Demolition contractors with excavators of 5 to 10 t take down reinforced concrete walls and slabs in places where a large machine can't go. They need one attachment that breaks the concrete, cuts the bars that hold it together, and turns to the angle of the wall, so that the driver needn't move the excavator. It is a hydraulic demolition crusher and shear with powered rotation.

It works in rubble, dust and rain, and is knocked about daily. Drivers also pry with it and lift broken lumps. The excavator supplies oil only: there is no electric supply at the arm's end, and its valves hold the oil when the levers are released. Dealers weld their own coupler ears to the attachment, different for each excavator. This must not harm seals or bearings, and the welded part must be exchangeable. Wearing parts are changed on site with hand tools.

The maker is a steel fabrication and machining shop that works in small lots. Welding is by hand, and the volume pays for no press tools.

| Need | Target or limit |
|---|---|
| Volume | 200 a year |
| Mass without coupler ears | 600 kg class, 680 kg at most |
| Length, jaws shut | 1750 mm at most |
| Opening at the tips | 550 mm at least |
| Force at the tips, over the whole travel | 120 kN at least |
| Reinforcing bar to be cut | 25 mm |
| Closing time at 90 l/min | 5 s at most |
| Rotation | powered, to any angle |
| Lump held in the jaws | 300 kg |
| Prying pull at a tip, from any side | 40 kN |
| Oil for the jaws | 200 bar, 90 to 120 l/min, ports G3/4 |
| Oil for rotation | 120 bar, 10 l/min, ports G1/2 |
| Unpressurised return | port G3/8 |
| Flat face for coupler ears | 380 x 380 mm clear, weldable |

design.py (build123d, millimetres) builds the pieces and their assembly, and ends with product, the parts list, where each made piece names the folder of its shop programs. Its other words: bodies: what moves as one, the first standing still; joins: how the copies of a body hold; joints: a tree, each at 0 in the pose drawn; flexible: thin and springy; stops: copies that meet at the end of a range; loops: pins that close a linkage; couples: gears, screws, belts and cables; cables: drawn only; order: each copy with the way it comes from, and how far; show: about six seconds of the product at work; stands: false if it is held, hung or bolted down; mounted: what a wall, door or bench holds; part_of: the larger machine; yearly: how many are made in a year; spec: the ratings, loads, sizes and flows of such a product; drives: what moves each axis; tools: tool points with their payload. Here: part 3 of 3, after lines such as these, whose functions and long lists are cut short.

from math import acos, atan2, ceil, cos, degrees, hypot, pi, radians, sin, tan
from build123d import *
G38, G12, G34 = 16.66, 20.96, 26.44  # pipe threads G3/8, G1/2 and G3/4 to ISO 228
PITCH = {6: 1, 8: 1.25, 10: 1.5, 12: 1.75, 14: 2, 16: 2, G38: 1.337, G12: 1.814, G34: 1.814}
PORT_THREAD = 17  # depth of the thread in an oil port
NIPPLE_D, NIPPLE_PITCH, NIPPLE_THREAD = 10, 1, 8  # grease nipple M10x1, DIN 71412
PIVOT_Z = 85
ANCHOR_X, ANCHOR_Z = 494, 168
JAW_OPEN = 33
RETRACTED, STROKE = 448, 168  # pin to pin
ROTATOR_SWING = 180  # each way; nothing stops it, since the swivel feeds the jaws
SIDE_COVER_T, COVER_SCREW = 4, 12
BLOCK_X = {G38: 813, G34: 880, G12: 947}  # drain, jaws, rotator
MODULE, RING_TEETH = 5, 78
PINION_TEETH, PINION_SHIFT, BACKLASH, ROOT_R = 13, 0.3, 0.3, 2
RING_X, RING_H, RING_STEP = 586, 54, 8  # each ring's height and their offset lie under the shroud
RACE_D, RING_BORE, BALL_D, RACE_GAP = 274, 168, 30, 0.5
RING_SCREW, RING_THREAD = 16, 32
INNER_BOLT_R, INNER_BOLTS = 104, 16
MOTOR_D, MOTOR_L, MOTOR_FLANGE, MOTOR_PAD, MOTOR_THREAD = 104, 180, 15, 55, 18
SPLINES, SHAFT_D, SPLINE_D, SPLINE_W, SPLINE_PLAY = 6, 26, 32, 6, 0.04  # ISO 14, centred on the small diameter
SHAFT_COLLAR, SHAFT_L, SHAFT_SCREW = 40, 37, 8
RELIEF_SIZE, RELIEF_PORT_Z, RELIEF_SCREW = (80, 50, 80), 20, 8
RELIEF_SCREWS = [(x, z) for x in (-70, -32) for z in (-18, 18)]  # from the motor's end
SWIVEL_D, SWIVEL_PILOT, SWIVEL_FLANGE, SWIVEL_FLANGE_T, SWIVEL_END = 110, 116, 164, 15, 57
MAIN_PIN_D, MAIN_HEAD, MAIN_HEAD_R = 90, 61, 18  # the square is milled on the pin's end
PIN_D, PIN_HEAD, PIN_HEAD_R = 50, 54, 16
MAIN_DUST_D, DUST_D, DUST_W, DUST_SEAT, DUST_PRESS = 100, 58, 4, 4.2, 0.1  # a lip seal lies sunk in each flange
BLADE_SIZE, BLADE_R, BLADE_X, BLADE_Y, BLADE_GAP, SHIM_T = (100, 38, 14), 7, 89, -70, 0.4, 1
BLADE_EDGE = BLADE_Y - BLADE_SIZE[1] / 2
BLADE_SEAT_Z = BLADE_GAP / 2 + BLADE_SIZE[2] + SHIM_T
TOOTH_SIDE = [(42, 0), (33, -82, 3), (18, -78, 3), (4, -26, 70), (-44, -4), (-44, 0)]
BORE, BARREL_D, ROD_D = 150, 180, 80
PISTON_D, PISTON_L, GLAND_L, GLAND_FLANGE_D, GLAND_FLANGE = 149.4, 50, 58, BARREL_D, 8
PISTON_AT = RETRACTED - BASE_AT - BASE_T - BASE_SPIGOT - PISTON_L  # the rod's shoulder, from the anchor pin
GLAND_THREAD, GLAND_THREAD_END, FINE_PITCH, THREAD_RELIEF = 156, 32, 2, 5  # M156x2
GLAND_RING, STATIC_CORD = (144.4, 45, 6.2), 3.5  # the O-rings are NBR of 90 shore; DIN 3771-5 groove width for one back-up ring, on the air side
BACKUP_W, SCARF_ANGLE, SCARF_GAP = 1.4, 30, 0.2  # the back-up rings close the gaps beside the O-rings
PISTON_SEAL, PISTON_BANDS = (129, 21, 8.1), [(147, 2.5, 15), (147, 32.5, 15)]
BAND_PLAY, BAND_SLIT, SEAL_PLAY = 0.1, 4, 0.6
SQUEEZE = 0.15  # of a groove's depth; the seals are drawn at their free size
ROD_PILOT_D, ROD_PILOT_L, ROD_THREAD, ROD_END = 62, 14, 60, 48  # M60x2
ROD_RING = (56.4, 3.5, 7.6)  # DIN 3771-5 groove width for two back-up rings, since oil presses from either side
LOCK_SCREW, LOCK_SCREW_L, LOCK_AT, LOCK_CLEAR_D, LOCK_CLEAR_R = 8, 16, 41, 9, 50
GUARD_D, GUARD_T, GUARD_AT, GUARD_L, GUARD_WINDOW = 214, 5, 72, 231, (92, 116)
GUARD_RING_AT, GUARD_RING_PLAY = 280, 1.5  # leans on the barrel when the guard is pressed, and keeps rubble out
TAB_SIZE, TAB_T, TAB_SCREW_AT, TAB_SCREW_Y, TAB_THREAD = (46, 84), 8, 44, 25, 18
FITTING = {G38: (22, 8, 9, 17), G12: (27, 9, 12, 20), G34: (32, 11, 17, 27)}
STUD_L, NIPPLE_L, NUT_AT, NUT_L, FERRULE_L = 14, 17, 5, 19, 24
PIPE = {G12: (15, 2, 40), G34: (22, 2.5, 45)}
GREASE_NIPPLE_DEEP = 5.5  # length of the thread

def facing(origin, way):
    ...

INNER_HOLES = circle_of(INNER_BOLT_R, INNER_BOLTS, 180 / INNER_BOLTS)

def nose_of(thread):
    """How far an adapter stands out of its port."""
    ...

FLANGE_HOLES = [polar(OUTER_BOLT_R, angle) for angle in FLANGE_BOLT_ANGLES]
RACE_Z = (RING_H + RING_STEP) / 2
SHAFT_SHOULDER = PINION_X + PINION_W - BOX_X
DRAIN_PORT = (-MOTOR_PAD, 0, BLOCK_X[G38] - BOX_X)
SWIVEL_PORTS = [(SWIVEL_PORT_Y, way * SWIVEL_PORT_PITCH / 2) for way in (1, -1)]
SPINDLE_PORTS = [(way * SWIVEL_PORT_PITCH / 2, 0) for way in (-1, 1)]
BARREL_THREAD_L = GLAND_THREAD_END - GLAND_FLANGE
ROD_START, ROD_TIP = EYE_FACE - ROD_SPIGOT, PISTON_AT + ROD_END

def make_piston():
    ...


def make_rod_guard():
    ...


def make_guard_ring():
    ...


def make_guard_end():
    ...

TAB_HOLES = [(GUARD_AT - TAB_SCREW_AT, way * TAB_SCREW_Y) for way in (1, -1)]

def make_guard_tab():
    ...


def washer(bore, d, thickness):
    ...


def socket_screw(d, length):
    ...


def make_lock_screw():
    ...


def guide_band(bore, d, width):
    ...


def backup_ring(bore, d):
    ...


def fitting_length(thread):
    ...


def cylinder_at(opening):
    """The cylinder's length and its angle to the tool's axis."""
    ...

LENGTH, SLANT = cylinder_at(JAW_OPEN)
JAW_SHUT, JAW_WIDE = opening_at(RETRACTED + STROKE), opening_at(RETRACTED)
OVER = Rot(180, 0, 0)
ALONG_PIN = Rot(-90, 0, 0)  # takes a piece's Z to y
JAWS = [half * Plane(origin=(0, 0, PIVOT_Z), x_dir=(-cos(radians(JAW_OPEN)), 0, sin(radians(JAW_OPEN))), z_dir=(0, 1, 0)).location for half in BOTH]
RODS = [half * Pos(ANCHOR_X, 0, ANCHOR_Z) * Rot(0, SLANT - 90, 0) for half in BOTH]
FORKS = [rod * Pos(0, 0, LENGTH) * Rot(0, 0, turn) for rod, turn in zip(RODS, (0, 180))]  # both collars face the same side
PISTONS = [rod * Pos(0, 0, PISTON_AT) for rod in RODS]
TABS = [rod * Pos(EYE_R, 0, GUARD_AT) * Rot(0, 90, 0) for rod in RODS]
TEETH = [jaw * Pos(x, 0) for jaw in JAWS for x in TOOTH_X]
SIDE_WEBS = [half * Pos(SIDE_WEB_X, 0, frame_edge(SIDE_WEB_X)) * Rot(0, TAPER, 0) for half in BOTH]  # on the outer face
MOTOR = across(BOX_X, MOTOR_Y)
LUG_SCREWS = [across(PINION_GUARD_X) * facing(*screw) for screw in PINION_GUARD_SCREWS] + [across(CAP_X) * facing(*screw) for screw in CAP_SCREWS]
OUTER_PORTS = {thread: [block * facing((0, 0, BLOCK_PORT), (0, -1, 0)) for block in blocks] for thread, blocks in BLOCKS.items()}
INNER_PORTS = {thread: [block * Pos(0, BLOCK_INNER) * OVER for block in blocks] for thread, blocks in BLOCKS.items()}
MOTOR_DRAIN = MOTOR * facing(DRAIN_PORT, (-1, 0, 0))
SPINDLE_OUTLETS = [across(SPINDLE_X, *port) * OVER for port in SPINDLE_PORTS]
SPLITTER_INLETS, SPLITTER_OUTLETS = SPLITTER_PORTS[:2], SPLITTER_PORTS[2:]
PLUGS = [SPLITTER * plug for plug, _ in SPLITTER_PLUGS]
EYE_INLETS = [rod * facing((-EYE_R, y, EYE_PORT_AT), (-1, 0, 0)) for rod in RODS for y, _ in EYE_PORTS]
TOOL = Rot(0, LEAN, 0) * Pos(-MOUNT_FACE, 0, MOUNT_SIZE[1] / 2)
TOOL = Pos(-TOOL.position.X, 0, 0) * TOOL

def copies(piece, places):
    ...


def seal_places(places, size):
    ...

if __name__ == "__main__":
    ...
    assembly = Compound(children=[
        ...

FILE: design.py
        *copies(backup_ring(ROD_RING[0], ROD_PILOT_D), [piston * Pos(0, 0, ROD_RING[1] + z) for piston in PISTONS for z in (0, ROD_RING[2] - BACKUP_W)]),  # Piston backup ring
        *copies(make_piston(), PISTONS),  # Piston
        *copies(make_lock_screw(), [piston * facing((ROD_THREAD / 2 + LOCK_SCREW_L, 0, LOCK_AT), (1, 0, 0)) for piston in PISTONS]),  # Lock screw
        *copies(washer(PISTON_SEAL[0], BORE + SQUEEZE * (BORE - PISTON_SEAL[0]), PISTON_SEAL[2] - SEAL_PLAY), seal_places(PISTONS, PISTON_SEAL)),  # Piston seal
        *copies(guide_band(PISTON_BANDS[0][0], BORE - BAND_PLAY, PISTON_BANDS[0][2] - SEAL_PLAY), [place for piston in PISTONS for size in PISTON_BANDS for place in seal_places([piston], size)]),  # Piston guide band
        *copies(make_rod_guard(), [rod * Pos(0, 0, GUARD_AT) for rod in RODS]),  # Rod guard
        *copies(make_guard_end(), [rod * Pos(0, 0, GUARD_AT) for rod in RODS]),  # Guard end
        *copies(make_guard_ring(), [rod * Pos(0, 0, GUARD_RING_AT) for rod in RODS]),  # Guard ring
        *copies(make_guard_tab(), TABS),  # Guard tab
        *copies(socket_screw(COVER_SCREW, 20), [tab * Pos(*hole, TAB_T) for tab in TABS for hole in TAB_HOLES]),  # Guard screw
    ])


# ---- The product ----
def at(x, y=0, z=0):
    """A point of the tool's frame, or a place's origin, in the room."""
    return list((TOOL * (x if isinstance(x, Location) else Pos(x, y, z))).position)


def way(x, y=0, z=0):
    """A direction of the tool's frame, or a place's Z, in the room."""
    return list((TOOL * (x if isinstance(x, Location) else facing((0, 0, 0), (x, y, z)))).z_axis.direction)


def named(piece, *numbers):
    return [f"{piece}-{n}" for n in numbers]


def run(piece, first, last):
    return named(piece, *range(first, last + 1))


def share(k, **counts):
    """The copies that belong to the upper (k = 0) or lower (k = 1) of two like units, by how many each has."""
    return [name for piece, count in counts.items() for name in run(piece.replace("_O_", " O-").replace("_", " "), k * count + 1, (k + 1) * count)]


def put(names, direction=None, travel=None):
    step = {"put": [names] if isinstance(names, str) else names}
    return {**step, "from": direction, "travel": travel} if direction else step


def wrapped(names):
    return {"put": names, "in_place": "wound"}  # a cut length of guide tape is curled once round its groove


def each(piece, first, places, travel):
    """A step for each copy; it comes in along its own Z."""
    return [put(f"{piece}-{first + k}", way(place), travel) for k, place in enumerate(places)]


def inside_box(piece, places):
    """A step for each fitting that comes through the top plate's window, and is then screwed on along its own Z."""
    return [{"put": [f"{piece}-{k + 1}"], "path": [list(Vector(way(place)) * 100), list(Vector(TO_CARRIER) * 260)]} for k, place in enumerate(places)]


def moved(names, *moves):
    """A step with several straight moves (x, y, z) of the tool's frame, from its place outward."""
    return {"put": [names] if isinstance(names, str) else names, "path": [list(Vector(way(*move)) * Vector(move).length) for move in moves]}


def group(name, *steps):
    return {"group": name, "steps": list(steps)}


def welds(piece, *others):
    """MAG fillet welds."""
    return [[piece, other, "weld"] for other in others]


def thread(male, d, start, end, pitch=None):
    return {"male": male, "d": d, "pitch": pitch or PITCH[d], "from": list(start), "to": list(end)}


def tap(d, x, y, z, depth):
    return thread(False, d, (x, y, z), (x, y, z + depth))


YELLOW = "#f2a105 paint"
S235, S355, WEAR, CRMO = "mild steel S235", "structural steel S355", "wear steel 450 HB", "alloy steel 42CrMo4"
TO_CARRIER, TO_JAWS, NEAR, FAR, OUTWARD = way(1, 0, 0), way(-1, 0, 0), way(0, -1, 0), way(0, 1, 0), [way(0, 0, 1), way(0, 0, -1)]
SIZE_NAME = {G38: "G3/8", G12: "G1/2", G34: "G3/4"}
HALVES = ("upper", "lower")
EARS = [(1, 4), (2, 3)]  # on the near and on the far cheek


def made(material, *pieces, finish=YELLOW, **more):
    return {piece: {"folder": piece.lower().replace(" ", "_"), "material": material, "finish": finish, **more} for piece in pieces}


def fittings(size, finish, adapters, hose_ends=(), pipe_nuts=(), caps=()):
    nose, name = nose_of(size), SIZE_NAME[size]
    steel, nut = {"material": "steel", "finish": finish}, [tap(size, 0, 0, nose - NIPPLE_L + NUT_AT, NIPPLE_L - NUT_AT)]
    studs = [thread(True, size, (0, 0, 0), (0, 0, -STUD_L)), thread(True, size, (0, 0, nose - NIPPLE_L), (0, 0, nose))]
    return {**{piece: {"bought": f"hydraulic adapter {name}, with captive NBR seals at stud and face, 350 bar", **steel, "threads": studs} for piece in adapters},
            **{piece: {"bought": f"crimped hose end with swivel nut {name}, 280 bar", **steel, "threads": nut} for piece in hose_ends},
            **{piece: {"bought": f"face-seal union nut {name} with bite ring and sleeve, for a pipe of {PIPE[size][0]}, 315 bar", **steel, "finish": "zinc steel", "threads": nut} for piece in pipe_nuts},
            **{piece: {"bought": f"blanking cap {name}, 350 bar", **steel, "finish": "zinc steel" if size != G38 else YELLOW, "threads": nut} for piece in caps}}


def seal(name, material="polyurethane rubber 93 shore A", finish="blue"):
    return {"bought": name, "material": material, "finish": finish}


def hose(size, first, start, bends, last, end):
    """From one ferrule to the other; bends: points with their directions, in the tool's frame."""
    start, end = (place * Pos(0, 0, fitting_length(size)) for place in (start, end))
    return {"d": FITTING[size][3], "finish": "black rubber",
            "through": [[first, at(start), way(start)], *([first, at(*point), way(*heading)] for point, heading in bends), [last, at(end), way(end * OVER)]]}


def oil(start, end, bore):
    """A passage between two places, each taken a little way in."""
    return {"of": "oil", "bar": BAR, "in": at(start * Pos(0, 0, -4)), "out": at(end * Pos(0, 0, -4)), "bore": bore}


def strokes(length):
    return {f"{half} stroke": length - LENGTH for half in HALVES}


def arm_at(opening):
    """The cylinder's lever about the jaw's pivot."""
    slant = radians(cylinder_at(opening)[1])
    return ANCHOR_X * sin(slant) + (ANCHOR_Z - PIVOT_Z) * cos(slant)


BAR, JAW_FLOW, JAW_YIELD = 200, 90, 0.9  # l/min for both cylinders; what seals and bushes leave of their force
PUSH = BAR / 10 * pi * BORE ** 2 / 4
SHUT_SECONDS = 2 * pi * BORE ** 2 / 4 * STROKE / 1e6 / JAW_FLOW * 60
MOTOR_CC, MOTOR_BAR, RELIEF_BAR, MOTOR_FLOW, ROTATOR_YIELD = 160, 120, 140, 10, 0.8
RATIO = RING_TEETH / PINION_TEETH
TOOTH_POINTS = [tooth * Pos(TOOTH_SIDE[1][:2]) for tooth in TEETH]
BITES = [PUSH * arm_at(JAW_OPEN) / -point.position.X for point in TOOTH_POINTS]  # along the line between two facing tips
CUT_OPENING = 10  # the jaws stand so far open on a bar of 25
CUT, PRY = PUSH * arm_at(CUT_OPENING) / BLADE_X, 40000  # at the blade's middle; the carrier's pull at a tip, estimated
TORQUE_PER_BAR = MOTOR_CC / (20 * pi) * RATIO * ROTATOR_YIELD
SLEWING_RING = f"four-point ball slewing bearing {RING_BORE} x 400 x {RING_H + RING_STEP}, balls of {BALL_D} for a static moment of 50 kNm, sealed, external gear module {MODULE}, {RING_TEETH} teeth, drilled to order"
ORBITAL_MOTOR = f"orbital hydraulic motor {MOTOR_CC} cm3, 210 bar, shaft in taper rollers for 20 kN radial, SAE B flange, splined shaft ISO 14 {SPLINES} x {SHAFT_D} x {SPLINE_D}"
SWIVEL = "hydraulic swivel joint (rotary union), 2 passages DN19, 350 bar"


def jaw_steps(k):
    jaw, face = JAWS[k], [way(JAWS[k] * OVER), way(JAWS[k])]
    plates = [share(k, Mirrored_hub_plate=1, Mirrored_heel_pad=1), share(k, Hub_plate=1, Heel_pad=1)]
    welded = [put(share(k, Jaw_plate=1)), *(put([*plates[n], *share(k, Tooth_pocket=4)[n::2]], face[n], 40) for n in (0, 1)), put(share(k, Blade_holder=1), face[1], 40)]
    fitted = [*(put([share(k, Main_bush=2)[n], share(k, Cylinder_bush=2)[n]], face[n], 60) for n in (0, 1)),
              *(put([share(k, Main_dust_ring=2)[n], share(k, Dust_ring=2)[n]], face[n], 20) for n in (0, 1)),
              put(share(k, Blade_shim=1), face[0], 80), put(share(k, Blade=1), face[0], 80), put(share(k, Blade_screw=3), face[1], 60),
              put(share(k, Tooth=2), way(jaw * Rot(90, 0, 0)), 130), put(share(k, Tooth_bolt=2), NEAR, 110), put(share(k, Tooth_nut=2), FAR, 40)]
    return group(f"{HALVES[k]} jaw", *welded, *fitted)


def cylinder_steps(k):
    rod, half = RODS[k], HALVES[k]
    out, back = way(rod), way(rod * OVER)
    sides = [way(rod * Rot(90, 0, 0)), way(rod * ALONG_PIN)]
    return [group(f"{half} barrel", put(share(k, Barrel=1)), put(share(k, Barrel_base=1), out, 30), put(share(k, Fork_ear=2), out, 30), put(f"Pin collar-{3 + k}", NEAR, 30)),
            group(f"{half} guard", put(share(k, Rod_guard=1)), put(share(k, Guard_end=1), back, 20), put(share(k, Guard_tab=1), back, 20), put(share(k, Guard_ring=1), out, 40)),
            group(f"{half} gland", put(share(k, Gland=1)), *(put(share(k, **{name: 1}), back, GLAND_L) for name in ("Buffer_seal", "Rod_seal", "Wiper")),
                  wrapped(share(k, Rod_guide_band=1)), put(share(k, Gland_backup_ring=1), out, 30), put(share(k, Gland_O_ring=1), out, 30)),
            group(f"{half} cylinder", put(share(k, Rod_eye=1)), put(share(k, Rod=1), out, 30), put(share(k, Feed_tube=1), out, 320),
                  *(put(f"Cylinder bush-{5 + 2 * k + n}", sides[n], 45) for n in (0, 1)), *(put(f"Dust ring-{5 + 2 * k + n}", sides[n], 20) for n in (0, 1)),
                  put(f"@{half} gland", out, 280), put(f"Piston backup ring-{2 * k + 1}", out, 60), put(share(k, Piston_O_ring=1), out, 60), put(f"Piston backup ring-{2 * k + 2}", out, 60),
                  put(share(k, Piston=1), out, 60),
                  put(share(k, Lock_screw=1), way(rod * Rot(0, 90, 0)), 60), put(share(k, Piston_seal=1), out, 50), wrapped(share(k, Piston_guide_band=2)),
                  put(f"@{half} barrel", out, 280), put(share(k, Gland_screw=1), back, 30), put(f"@{half} guard", back, 370),
                  put(share(k, Guard_screw=2), way(TABS[k]), 50), *(put(share(k + 2, **{name: 2}), way(EYE_INLETS[2 * k]), 40) for name in ("Cylinder_adapter", "Hose_end")))]


def cheek_steps(k):
    out, inward = (NEAR, FAR) if k == 0 else (FAR, NEAR)
    return group(f"cheek {k + 1}", put(share(k, Cheek=1)), put([*share(k, Cheek_boss=1), *named("Ear seat", *EARS[k])], inward, 40), put(share(k, Cross_rib=1), out, 40), put(share(k, Long_rib=2, Short_rib=2), out, 40),
                 put(share(k, Rim=1), out, 90), put(share(k, Throat_stop=1), TO_JAWS, 30))


def pipe_steps(name, *moves):
    """The upper pipe, then the lower; each brings its nuts, slid back, which are then run onto the adapters."""
    return [step for k, (half, side) in enumerate(zip(("Upper", "Lower"), (1, -1)))
            for step in (moved(f"{half} {name} pipe-1", *((x, y, side * z) for x, y, z in moves)), {"put": named(f"{name.title()} pipe nut", k + 1, k + 3), "along": f"{half} {name} pipe-1"})]


JOINS = [
    *(join for side in run("Side plate", 1, 2) for join in welds(side, "Seat plate-1", "Top plate-1", "Front wall-1", "Rear wall-1", "Hood-1")),
    *welds("Seat plate-1", "Front wall-1", "Rear wall-1", "Shroud-1", "Hood-1", *run("Lug", 1, 2)),
    *welds("Top plate-1", "Front wall-1", "Rear wall-1"), *welds("Hood-1", *run("Lug", 3, 5)),
    *welds("Hood cap-1", "Hood floor-1"), *welds("Pinion guard-1", "Pinion lid-1"),
    *welds("Cheek-1", *run("Main collar", 1, 2)), *welds("Cheek-2", *run("Cap seat", 1, 2)), *welds("Anchor ear-1", "Pin collar-1"), *welds("Anchor ear-4", "Pin collar-2"),
    *(join for k, ears in enumerate(EARS) for n in ears
      for join in welds(f"Anchor ear-{n}", f"Ear seat-{n}", f"Rim-{k + 1}", "Frame flange-1") + welds(f"Ear seat-{n}", f"Cheek-{k + 1}", "Frame flange-1")),
]

for k in (0, 1):
    JOINS += [
        *welds(f"Side plate-{k + 1}", *share(k, Drain_block=1, Jaw_port_block=1, Rotator_port_block=1)),
        *welds(f"Cheek-{k + 1}", "Frame flange-1", "Cross web-1", *share(k, Rim=1, Cheek_boss=1, Cross_rib=1, Long_rib=2, Short_rib=2)),
        *welds(f"Rim-{k + 1}", "Frame flange-1", f"Throat stop-{k + 1}", *run("Side web", 1, 2)),
        *welds(f"Jaw plate-{k + 1}", *share(k, Hub_plate=1, Mirrored_hub_plate=1, Heel_pad=1, Mirrored_heel_pad=1, Tooth_pocket=4, Blade_holder=1)), *welds(f"Hub plate-{k + 1}", f"Blade holder-{k + 1}"),
        *welds(f"Barrel base-{k + 1}", *share(k, Barrel=1, Fork_ear=2)), *welds(f"Fork ear-{2 * k + 1}", f"Pin collar-{3 + k}"),
        *welds(f"Rod-{k + 1}", *share(k, Rod_eye=1, Feed_tube=1)), *welds(f"Guard end-{k + 1}", *share(k, Rod_guard=1, Guard_tab=1)), *welds(f"Rod guard-{k + 1}", f"Guard ring-{k + 1}"),
        [f"Feed tube-{k + 1}", f"Rod eye-{k + 1}", "press"],
        *([nut, f"{HALVES[k].title()} {line} pipe-1", "crimp"] for line in ("jaw", "rotator") for nut in named(f"{line.title()} pipe nut", k + 1, k + 3)),
        *([name, seat, "press"] for name, plate in zip(share(k, Main_bush=2, Cylinder_bush=2), share(k, Mirrored_hub_plate=1, Hub_plate=1, Mirrored_heel_pad=1, Heel_pad=1))
          for seat in (plate, f"Jaw plate-{k + 1}")),
        *([name, f"Rod eye-{k + 1}", "press"] for name in share(k + 2, Cylinder_bush=2)),
        *([ring, seat, "press"] for ring, seat in zip(share(k, Main_dust_ring=2, Dust_ring=4), share(k, Main_bush=2, Cylinder_bush=4))),
    ]

BODIES = {
    "bracket": [],
    "frame": ["Geared ring-1", "Swivel spindle-1", "Splitter-1", "Frame flange-1", "Cross web-1", *run("Flange bolt", 1, len(FLANGE_HOLES)), *run("Port plug", 2, 5), *run("Cover screw", 5, 8),
              *run("Large adapter", 7, 10),
              *share(0, Large_hose_end=4, Cylinder_adapter=4, Hose_end=4, Splitter_screw=2, Cheek=2, Rim=2, Cross_rib=2, Long_rib=4, Short_rib=4, Cheek_boss=2, Ear_seat=4, Main_collar=2, Cap_seat=2,
                     Pin_collar=2, Anchor_ear=4, Throat_stop=2, Side_web=2, Edge_cover=2, Inspection_cover=2, Inspection_washer=8, Inspection_screw=8, Main_pin=2, Anchor_pin=2, Main_cap=2,
                     Pin_cap=2, Main_cap_screw=6, Cap_screw=4, Grease_nipple=4)],
    "pinion": ["Motor shaft-1", "Pinion-1", "Pinion washer-1", "Pinion screw-1"],
}
JOINTS = [
    {"name": "rotator", "type": "hinge", "on": "bracket", "moves": "frame", "at": at(RING_X + RACE_Z), "axis": TO_CARRIER, "range": [-ROTATOR_SWING, ROTATOR_SWING]},
    {"name": "pinion", "type": "hinge", "on": "bracket", "moves": "pinion", "at": at(MOTOR), "axis": TO_CARRIER},
]
for k, (half, axis) in enumerate(zip(HALVES, (FAR, NEAR))):
    BODIES[f"{half} jaw"] = share(k, Jaw_plate=1, Hub_plate=1, Mirrored_hub_plate=1, Heel_pad=1, Mirrored_heel_pad=1, Tooth_pocket=4, Blade_holder=1, Blade_shim=1, Blade=1, Blade_screw=3,
                                  Tooth=2, Tooth_bolt=2, Tooth_nut=2, Main_bush=2, Main_dust_ring=2, Cylinder_bush=2, Dust_ring=2)
    BODIES[f"{half} rod"] = [*share(k, Rod_eye=1, Rod=1, Feed_tube=1, Piston=1, Piston_O_ring=1, Piston_backup_ring=2, Lock_screw=1, Piston_seal=1, Piston_guide_band=2,
                                    Rod_guard=1, Guard_end=1, Guard_ring=1, Guard_tab=1, Guard_screw=2),
                             *share(k + 2, Cylinder_bush=2, Dust_ring=2, Cylinder_adapter=2, Hose_end=2)]
    BODIES[f"{half} barrel"] = [*share(k, Barrel=1, Barrel_base=1, Fork_ear=2, Gland=1, Gland_screw=1, Wiper=1, Rod_seal=1, Buffer_seal=1, Rod_guide_band=1, Gland_O_ring=1, Gland_backup_ring=1, Heel_pin=1),
                                *share(k + 2, Pin_collar=1, Pin_cap=1, Cap_screw=2), f"Grease nipple-{5 + k}"]
    JOINTS += [
        {"name": f"{half} jaw", "type": "hinge", "on": "frame", "moves": f"{half} jaw", "at": at(JAWS[k]), "axis": axis, "range": [JAW_SHUT - JAW_OPEN, JAW_WIDE - JAW_OPEN]},
        {"name": f"{half} anchor", "type": "hinge", "on": "frame", "moves": f"{half} rod", "at": at(RODS[k]), "axis": axis},
        {"name": f"{half} stroke", "type": "slide", "on": f"{half} rod", "moves": f"{half} barrel", "at": at(PISTONS[k]), "axis": way(RODS[k]), "range": [RETRACTED - LENGTH, RETRACTED + STROKE - LENGTH]},
    ]

product = {
    "name": "Hydraulic demolition crusher and shear, twin cylinder, with rotator",
    "yearly": 200,
    "part_of": "excavator",
    "stands": False,
    "mounted": ["Mounting plate-1"],
    "pieces": {
        **made(WEAR, "Seat plate"),
        **made(S355, "Side plate", "Front wall", "Rear wall", "Top plate", "Mounting plate", "Drain block", "Jaw port block", "Rotator port block", "Rim", "Cross rib",
               "Long rib", "Short rib", "Ear seat", "Main collar", "Cap seat", "Pin collar", "Cross web", "Side web", "Barrel base", "Rod eye", "Guard end", "Guard ring", "Guard tab"),
        **made(S235, "Shroud", "Hood", "Hood cap", "Hood floor", "Lug", "Pinion guard", "Pinion lid", "Side cover", "Edge cover", "Inspection cover", "Main cap", "Pin cap", "Rod guard"),
        **made(WEAR, "Jaw plate", "Tooth pocket", "Blade holder", "Throat stop"),
        **made(WEAR, "Frame flange", "Cheek", "Cheek boss", "Anchor ear", "Fork ear", "Hub plate", "Mirrored hub plate", "Heel pad", "Mirrored heel pad"),
        **made(CRMO, "Tooth", "Main pin", "Anchor pin", "Heel pin"),
        **made("tool steel O1", "Blade", finish="bright steel"),
        **made("steel DC01", "Blade shim", finish="bright steel"),
        **made("case-hardening steel 16MnCr5", "Main bush", "Cylinder bush", finish="bright steel"),
        **made("case-hardening steel 16MnCr5", "Pinion", finish="blackened steel"),
        **made(S235, "Pinion washer", finish="zinc steel"),
        **made("steel C45", "Splitter", finish="zinc steel"),
        **made(S235, "Upper jaw pipe", "Lower jaw pipe", "Upper rotator pipe", "Lower rotator pipe", finish="zinc steel"),
        **made(S355, "Feed tube", finish="bright steel"),
        **made(S355, "Barrel", inside="bright steel", threads=[thread(False, GLAND_THREAD, (0, 0, 0), (0, 0, BARREL_THREAD_L), FINE_PITCH)]),
        **made("steel C45", "Gland", finish="blackened steel", threads=[thread(True, GLAND_THREAD, (0, 0, GLAND_FLANGE + THREAD_RELIEF), (0, 0, GLAND_THREAD_END), FINE_PITCH)]),
        **made("steel C45", "Piston", finish="bright steel", threads=[thread(False, ROD_THREAD, (0, 0, ROD_PILOT_L + THREAD_RELIEF), (0, 0, PISTON_L), FINE_PITCH)]),
        **made(CRMO, "Rod", finish="chrome", threads=[thread(True, ROD_THREAD, (0, 0, PISTON_AT + ROD_PILOT_L + THREAD_RELIEF), (0, 0, ROD_TIP), FINE_PITCH)]),
        # Screws and nuts are of class 10.9 and 10, and all are set with thread-locking compound
        **{piece: {"bought": size, "finish": YELLOW} for piece, size in {
            "Mounting screw": "ISO4762 M16x60", "Mounting washer": "ISO7089 M16", "Mounting nut": "ISO4032 M16", "Button screw": "ISO7380 M8x16", "Cover screw": "ISO4762 M12x16", "Flange bolt": "ISO4017 M16x45",
            "Inspection washer": "ISO7089 M14", "Inspection screw": "ISO4762 M14x30", "Main cap screw": "ISO4762 M8x20", "Cap screw": "ISO4762 M8x20", "Blade screw": "ISO4762 M10x25",
            "Tooth bolt": "ISO4017 M16x80", "Tooth nut": "ISO4032 M16", "Guard screw": "ISO4762 M12x20"}.items()},
        **{piece: {"bought": size} for piece, size in {
            "Ring screw": "ISO4762 M16x50", "Motor screw": "ISO4762 M12x30", "Swivel screw": "ISO4762 M12x35", "Relief screw": "ISO4762 M8x60", "Pinion screw": "ISO4017 M8x20",
            "Splitter screw": "ISO4762 M12x30", "Lock screw": "ISO4026 M8x16", "Gland screw": "ISO4026 M6x8", "Gland O-ring": "ORING 144x3.5", "Piston O-ring": "ORING 56x3.5"}.items()},
        **fittings(G38, YELLOW, ["Drain adapter", "Cylinder adapter"], hose_ends=["Drain hose end", "Hose end"], caps=["Drain cap"]),
        **fittings(G34, "zinc steel", ["Large adapter"], hose_ends=["Large hose end"], pipe_nuts=["Jaw pipe nut"], caps=["Jaw port cap"]),
        **fittings(G12, YELLOW, ["Adapter"], pipe_nuts=["Rotator pipe nut"], caps=["Rotator port cap"]),
        "Port plug": {"bought": "screw plug VSTI G3/8, with captive NBR seal, 400 bar", "material": "steel", "finish": "zinc steel", "threads": [thread(True, G38, (0, 0, 0), (0, 0, -12))]},
        **{piece: {"bought": f"grease nipple M10x1, DIN 71412 {form}", "material": "zinc steel", "finish": "zinc steel", "grams": grams,
                   "threads": [thread(True, NIPPLE_D, (0, 0, -GREASE_NIPPLE_DEEP), (0, 0, 0), NIPPLE_PITCH)]}
           for piece, form, grams in (("Grease nipple", "A, straight", 6.1), ("Ring nipple", "C, 90 degrees", 15))},
        "Geared ring": {"bought": SLEWING_RING, "material": "hardened steel 42CrMo4", "finish": YELLOW, "grams": 22400, "threads": [tap(RING_SCREW, *hole, 0, RING_THREAD) for hole in FLANGE_HOLES]},
        "Inner ring": {"bought": SLEWING_RING, "material": "hardened steel 42CrMo4", "finish": "blackened steel", "grams": 15800,
                       "threads": [tap(RING_SCREW, *hole, RING_STEP + RING_H, -RING_THREAD) for hole in INNER_HOLES]},
        "Motor case": {"bought": ORBITAL_MOTOR, "material": "cast iron", "finish": "black paint", "grams": 9500,
                       "threads": [thread(False, G38, DRAIN_PORT, Vector(DRAIN_PORT) + (PORT_THREAD, 0, 0)),
                                   *(thread(False, RELIEF_SCREW, (MOTOR_PAD, z, MOTOR_L + x), (MOTOR_PAD - 14, z, MOTOR_L + x)) for x, z in RELIEF_SCREWS)]},
        "Motor shaft": {"bought": ORBITAL_MOTOR, "material": "hardened steel", "finish": "bright steel", "grams": 1000, "threads": [tap(SHAFT_SCREW, 0, 0, SHAFT_SHOULDER - SHAFT_L, 19)]},
        "Relief block": {"bought": f"flanged crossover relief valve {RELIEF_BAR} bar, 40 l/min, ports G1/2", "material": "steel", "finish": "zinc steel", "grams": 2100,
                         "threads": [tap(G12, RELIEF_SIZE[1] / 2, side * RELIEF_PORT_Z, 0, -PORT_THREAD) for side in (1, -1)]},
        "Swivel housing": {"bought": SWIVEL, "material": "steel", "finish": "black paint", "grams": 6300, "threads": [tap(G34, *port, SWIVEL_END, -PORT_THREAD) for port in SWIVEL_PORTS]},
        "Swivel spindle": {"bought": SWIVEL, "material": "hardened steel", "finish": "bright steel", "grams": 5600, "threads": [tap(G34, *port, 0, PORT_THREAD) for port in SPINDLE_PORTS]},
        "Main dust ring": seal(f"pin dust seal {MAIN_PIN_D} x {MAIN_DUST_D} x {DUST_W}, polyurethane lip in a steel case"),
        "Dust ring": seal(f"pin dust seal {PIN_D} x {DUST_D} x {DUST_W}, polyurethane lip in a steel case"),
        "Wiper": seal("hydraulic rod wiper for a housing 80 x 88 x 5, polyurethane"),
        "Rod seal": seal("hydraulic rod seal for a housing 80 x 90 x 8, polyurethane u-cup, 400 bar"),
        "Buffer seal": seal("hydraulic buffer seal for an ISO 7425-2 housing 80 x 95.1 x 6.3, polyurethane, 400 bar"),
        "Piston seal": seal("double-acting piston seal for an ISO 7425-1 housing 150 x 129 x 8.1, polyurethane, 400 bar"),
        "Rod guide band": {**seal("guide tape 1.5 thick for a groove of 15, fabric laminate, cut for a rod of 80", "phenolic laminate", "brown plastic"), "flexible": True},
        "Piston guide band": {**seal("guide tape 1.5 thick for a groove of 15, fabric laminate, cut for a bore of 150", "phenolic laminate", "brown plastic"), "flexible": True},
        **{piece: {**seal(f"scarf-cut back-up ring {bore} x {d} x {BACKUP_W}, PTFE", "PTFE", "white plastic"), "flexible": True}
           for piece, bore, d in (("Gland backup ring", GLAND_RING[0], BORE), ("Piston backup ring", ROD_RING[0], ROD_PILOT_D))},
    },
    "bodies": BODIES,
    "joins": JOINS,
    "joints": JOINTS,
    "loops": [{"between": [f"{half} barrel", f"{half} jaw"], "at": at(FORKS[k]), "axis": FAR} for k, half in enumerate(HALVES)],
    "stops": [{"joint": f"{half} stroke", "at": length - LENGTH, "between": [f"Piston-{k + 1}", f"{end}-{k + 1}"]}
              for k, half in enumerate(HALVES) for length, end in ((RETRACTED, "Barrel base"), (RETRACTED + STROKE, "Gland"))],
    "couples": [{"follows": "pinion", "drive": "rotator", "ratio": -RATIO, "between": ["Pinion-1", "Geared ring-1"]}],
    "drives": [
        {"joint": "rotator", "by": ["Motor case-1", "Motor shaft-1"], "rated": round(MOTOR_BAR * TORQUE_PER_BAR), "peak": round(RELIEF_BAR * TORQUE_PER_BAR), "speed": round(6000 * MOTOR_FLOW / MOTOR_CC / RATIO)},
        *({"joint": f"{half} stroke", "by": share(k, Piston=1, Barrel=1), "rated": round(PUSH), "peak": round(PUSH), "speed": round(STROKE / SHUT_SECONDS)} for k, half in enumerate(HALVES)),
    ],
    "tools": [{"on": "Tooth-2", "at": at(TOOTH_POINTS[1]), "payload_kg": 300}],  # a lump of concrete between the teeth; estimated
    # The excavator is the only supply: there is no electric part, and its spring-centred valves and pilot lock are the stop circuit.
    # Jaws, 200 bar and 90 to 120 l/min: G3/4 blocks (upper shuts, lower opens), pipes, swivel, two DN19 hoses, splitter, four DN10 hoses, rod eyes.
    # Rotator, 120 bar and 10 l/min: G1/2 blocks, pipes, crossover relief block, motor. Case drain: DN10 hose to the upper G3/8 block; the lower is a spare.
    # The hoses are ISO 11237 type R19 in its tight-bending grade, for 280 bar and bends of R50 (DN10) and R95 (DN19).
    # Between its ferrules a cylinder's hose is 220 long, a feed hose 263; one feed hose bows up and one down, so that they can shorten under pressure.
    "cables": [
        hose(G38, "bracket", INNER_PORTS[G38][0], [((BLOCK_X[G38], -24, 0), (0, 1, 0))], "bracket", MOTOR_DRAIN),
        *(hose(G34, "frame", SPLITTER_INLETS[k], [((360, 40 * side, -29 * side), (4, -side, 0))], "frame", SPINDLE_OUTLETS[k]) for k, side in enumerate((-1, 1))),
        *(hose(G38, "frame", SPLITTER_OUTLETS[2 * k + n], [((339, y * side, 16 * side), (3, 0, side))], f"{HALVES[k]} rod", EYE_INLETS[2 * k + n])
          for k, side in enumerate((1, -1)) for n, y in enumerate((-13, 22))),
    ],
    "order": [
        put("Seat plate-1"), put(run("Side plate", 1, 2), TO_CARRIER, 30), put(["Front wall-1", "Rear wall-1"], TO_CARRIER, 330), put("Top plate-1", TO_CARRIER, 30),
        *(put(share(k, Drain_block=1, Jaw_port_block=1, Rotator_port_block=1), OUTWARD[k], 100) for k in (0, 1)),
        put(run("Lug", 1, 2), TO_JAWS, 30), put("Shroud-1", TO_JAWS, 70),
        group("hood", put("Hood-1"), put(run("Lug", 3, 5), TO_CARRIER, 40)), put("@hood", FAR, 210),
        *inside_box("Drain adapter", INNER_PORTS[G38][:1]), *inside_box("Port plug", INNER_PORTS[G38][1:]), *inside_box("Large adapter", INNER_PORTS[G34]), *inside_box("Adapter", INNER_PORTS[G12]),
        *inside_box("Drain hose end", INNER_PORTS[G38][:1]), put("Ring nipple-1", TO_CARRIER, 380),
        put(["Inner ring-1", "Geared ring-1"], TO_JAWS, 90), put(run("Ring screw", 1, INNER_BOLTS), TO_CARRIER, 400),
        put(["Swivel housing-1", "Swivel spindle-1"], TO_CARRIER, 480), put(run("Swivel screw", 1, 4), TO_CARRIER, 380), put(run("Large adapter", 3, 4), TO_CARRIER, 320),
        put(run("Large adapter", 7, 8), TO_JAWS, 40),
        group("motor", put(["Motor case-1", "Motor shaft-1"]), put("Relief block-1", FAR, 30), put(run("Relief screw", 1, 4), FAR, 80), put(run("Adapter", 3, 4), TO_CARRIER, 40)),
        moved("@motor", (70, 0, 0), (0, 45, 0), (360, 0, 0)), put(run("Motor screw", 1, 2), TO_CARRIER, 380),
        *(moved(name, (0, -60, 0), (260, 0, 0)) for name in ("Drain adapter-2", "Drain hose end-2")),
        *pipe_steps("jaw", (0, 20, -12), (300, 0, 0)), *pipe_steps("rotator", (17, 25, 0), (0, 0, -64), (0, 560, 0)),
        put("Pinion-1", TO_JAWS, 70), put("Pinion washer-1", TO_JAWS, 30), put("Pinion screw-1", TO_JAWS, 50),
        group("pinion guard", put("Pinion guard-1"), put("Pinion lid-1", TO_JAWS, 20)), put("@pinion guard", TO_JAWS, 70), *each("Button screw", 1, LUG_SCREWS[:2], 40),
        cheek_steps(0), cheek_steps(1),
        group("splitter", put("Splitter-1"), *each("Port plug", 2, PLUGS, 30), put([*run("Large adapter", 9, 10), *run("Cylinder adapter", 1, 4)], TO_CARRIER, 40)),
        group("frame", put("Frame flange-1"), put("@cheek 1", TO_JAWS, 30), put("Cross web-1", FAR, 30), put("@cheek 2", FAR, 130),
              *(put(share(k, Side_web=1), way(SIDE_WEBS[k]), 60) for k in (0, 1)), *(put(share(k, Anchor_ear=2), OUTWARD[k], 120) for k in (0, 1)),
              put(share(0, Main_collar=2, Pin_collar=2), NEAR, 80), put(run("Cap seat", 1, 2), FAR, 80),
              moved("@splitter", (323, 0, 0), (0, -230, 0)), put(run("Splitter screw", 1, 2), TO_JAWS, 220),
              *(moved(names, (270, 0, 0), (0, -230, 0)) for names in (run("Large hose end", 3, 4), run("Hose end", 1, 4)))),
        put("@frame", TO_JAWS, 120), put(run("Flange bolt", 1, len(FLANGE_HOLES)), TO_JAWS, 60),
        *(moved(f"Large hose end-{k + 1}", (-30, 0, 0), (0, 160 * side, 0)) for k, side in enumerate((-1, 1))),
        *(step for k in (0, 1) for step in (put(share(k, Edge_cover=1), way(SIDE_WEBS[k]), 100), put(share(k + 2, Cover_screw=2), way(SIDE_WEBS[k]), 100))),
        jaw_steps(0), jaw_steps(1), *(put(f"@{half} jaw", OUTWARD[k], 300) for k, half in enumerate(HALVES)),
        put(run("Main pin", 1, 2), FAR, 250), put(run("Main cap", 1, 2), FAR, 40), put(run("Main cap screw", 1, 6), FAR, 50), put(run("Grease nipple", 1, 2), NEAR, 40),
        *cylinder_steps(0), *cylinder_steps(1), *(put(f"@{half} cylinder", way(RODS[k] * Rot(0, 90, 0)), 300) for k, half in enumerate(HALVES)),
        put(share(0, Anchor_pin=2, Heel_pin=2), NEAR, 240), put(run("Grease nipple", 3, 6), FAR, 40), put(run("Pin cap", 1, 4), FAR, 60), put(run("Cap screw", 1, 8), FAR, 60),
        *(put(share(k, **piece), side, 80) for k, side in enumerate((NEAR, FAR)) for piece in ({"Inspection_cover": 1}, {"Inspection_washer": 4}, {"Inspection_screw": 4})),
        *(put(share(k, **piece), OUTWARD[k], 100) for k in (0, 1) for piece in ({"Side_cover": 1}, {"Cover_screw": 2})),
        group("hood cap", put("Hood cap-1"), put("Hood floor-1", TO_CARRIER, 20)), put("@hood cap", FAR, 210), *each("Button screw", 3, LUG_SCREWS[2:], 40),
        put("Mounting plate-1", TO_CARRIER, 30), *(put(share(k, **{name: 4}), OUTWARD[k], 60) for name in ("Mounting_washer", "Mounting_nut") for k in (0, 1)), put(run("Mounting screw", 1, 8), TO_CARRIER, 80),
        put([*run("Drain adapter", 3, 4), *run("Large adapter", 5, 6), *run("Adapter", 5, 6)], NEAR, 70), put(share(0, Drain_cap=2, Jaw_port_cap=2, Rotator_port_cap=2), NEAR, 40),
    ],
    "show": [
        {"move": strokes(RETRACTED), "seconds": 0.5},
        {"move": {"rotator": 90}, "seconds": 1.5},
        {"move": strokes(RETRACTED + STROKE), "seconds": 2},
        {"move": {"rotator": 0}, "seconds": 1.5},
        {"move": strokes(LENGTH), "seconds": 1.5},
    ],
    "spec": {
        "grams": 625000,
        "mates": [[f"{block}-1", SIZE_NAME[size]] for block, size in (("Drain block", G38), ("Jaw port block", G34), ("Rotator port block", G12))],
        "loads": [*({"in": name, "bar": BAR} for name in ("Barrel-1", "Splitter-1", "Jaw port block-1")), {"joint": "rotator", "newton_metres": round(RELIEF_BAR * TORQUE_PER_BAR)},
                  {"on": "Tooth-2", "newtons": PRY, "way": OUTWARD[0], "at": at(TOOTH_POINTS[1])},
                  # Facing tips, and the two blades, bear these together and against each other, so that they cancel in the cheeks and don't reach the rotator
                  *({"on": f"Tooth-{n + 1}", "newtons": round(BITES[n]), "way": OUTWARD[0], "at": at(TOOTH_POINTS[n])} for n in (0, 1)),
                  {"on": "Blade-1", "newtons": round(CUT), "way": way(JAWS[0] * ALONG_PIN), "at": at(JAWS[0] * Pos(BLADE_X, BLADE_EDGE, BLADE_SEAT_Z / 2))}],
        "work": [{"drive": f"{half} stroke", "by": "fluid", "out": f"{half} jaw", "travel": round(JAW_WIDE - JAW_SHUT), "newtons": round(JAW_YIELD * PUSH * arm_at(JAW_SHUT)), "rated": round(PUSH)} for half in HALVES],
        "flows": [
            *(oil(OUTER_PORTS[size][0], INNER_PORTS[size][0], FITTING[size][2] - 1) for size in (G38, G34, G12)),
            *(oil(SPLITTER_INLETS[n % 2], outlet, 8) for n, outlet in enumerate(SPLITTER_OUTLETS)),
            *(oil(EYE_INLETS[2 * k], PISTONS[k] * Pos(0, 0, PISTON_L + 6), 8) for k in (0, 1)),
            *(oil(EYE_INLETS[2 * k + 1], PISTONS[k] * Pos(ROD_D / 2 + 4, 0, -3), 6) for k in (0, 1)),
        ],
    },
}
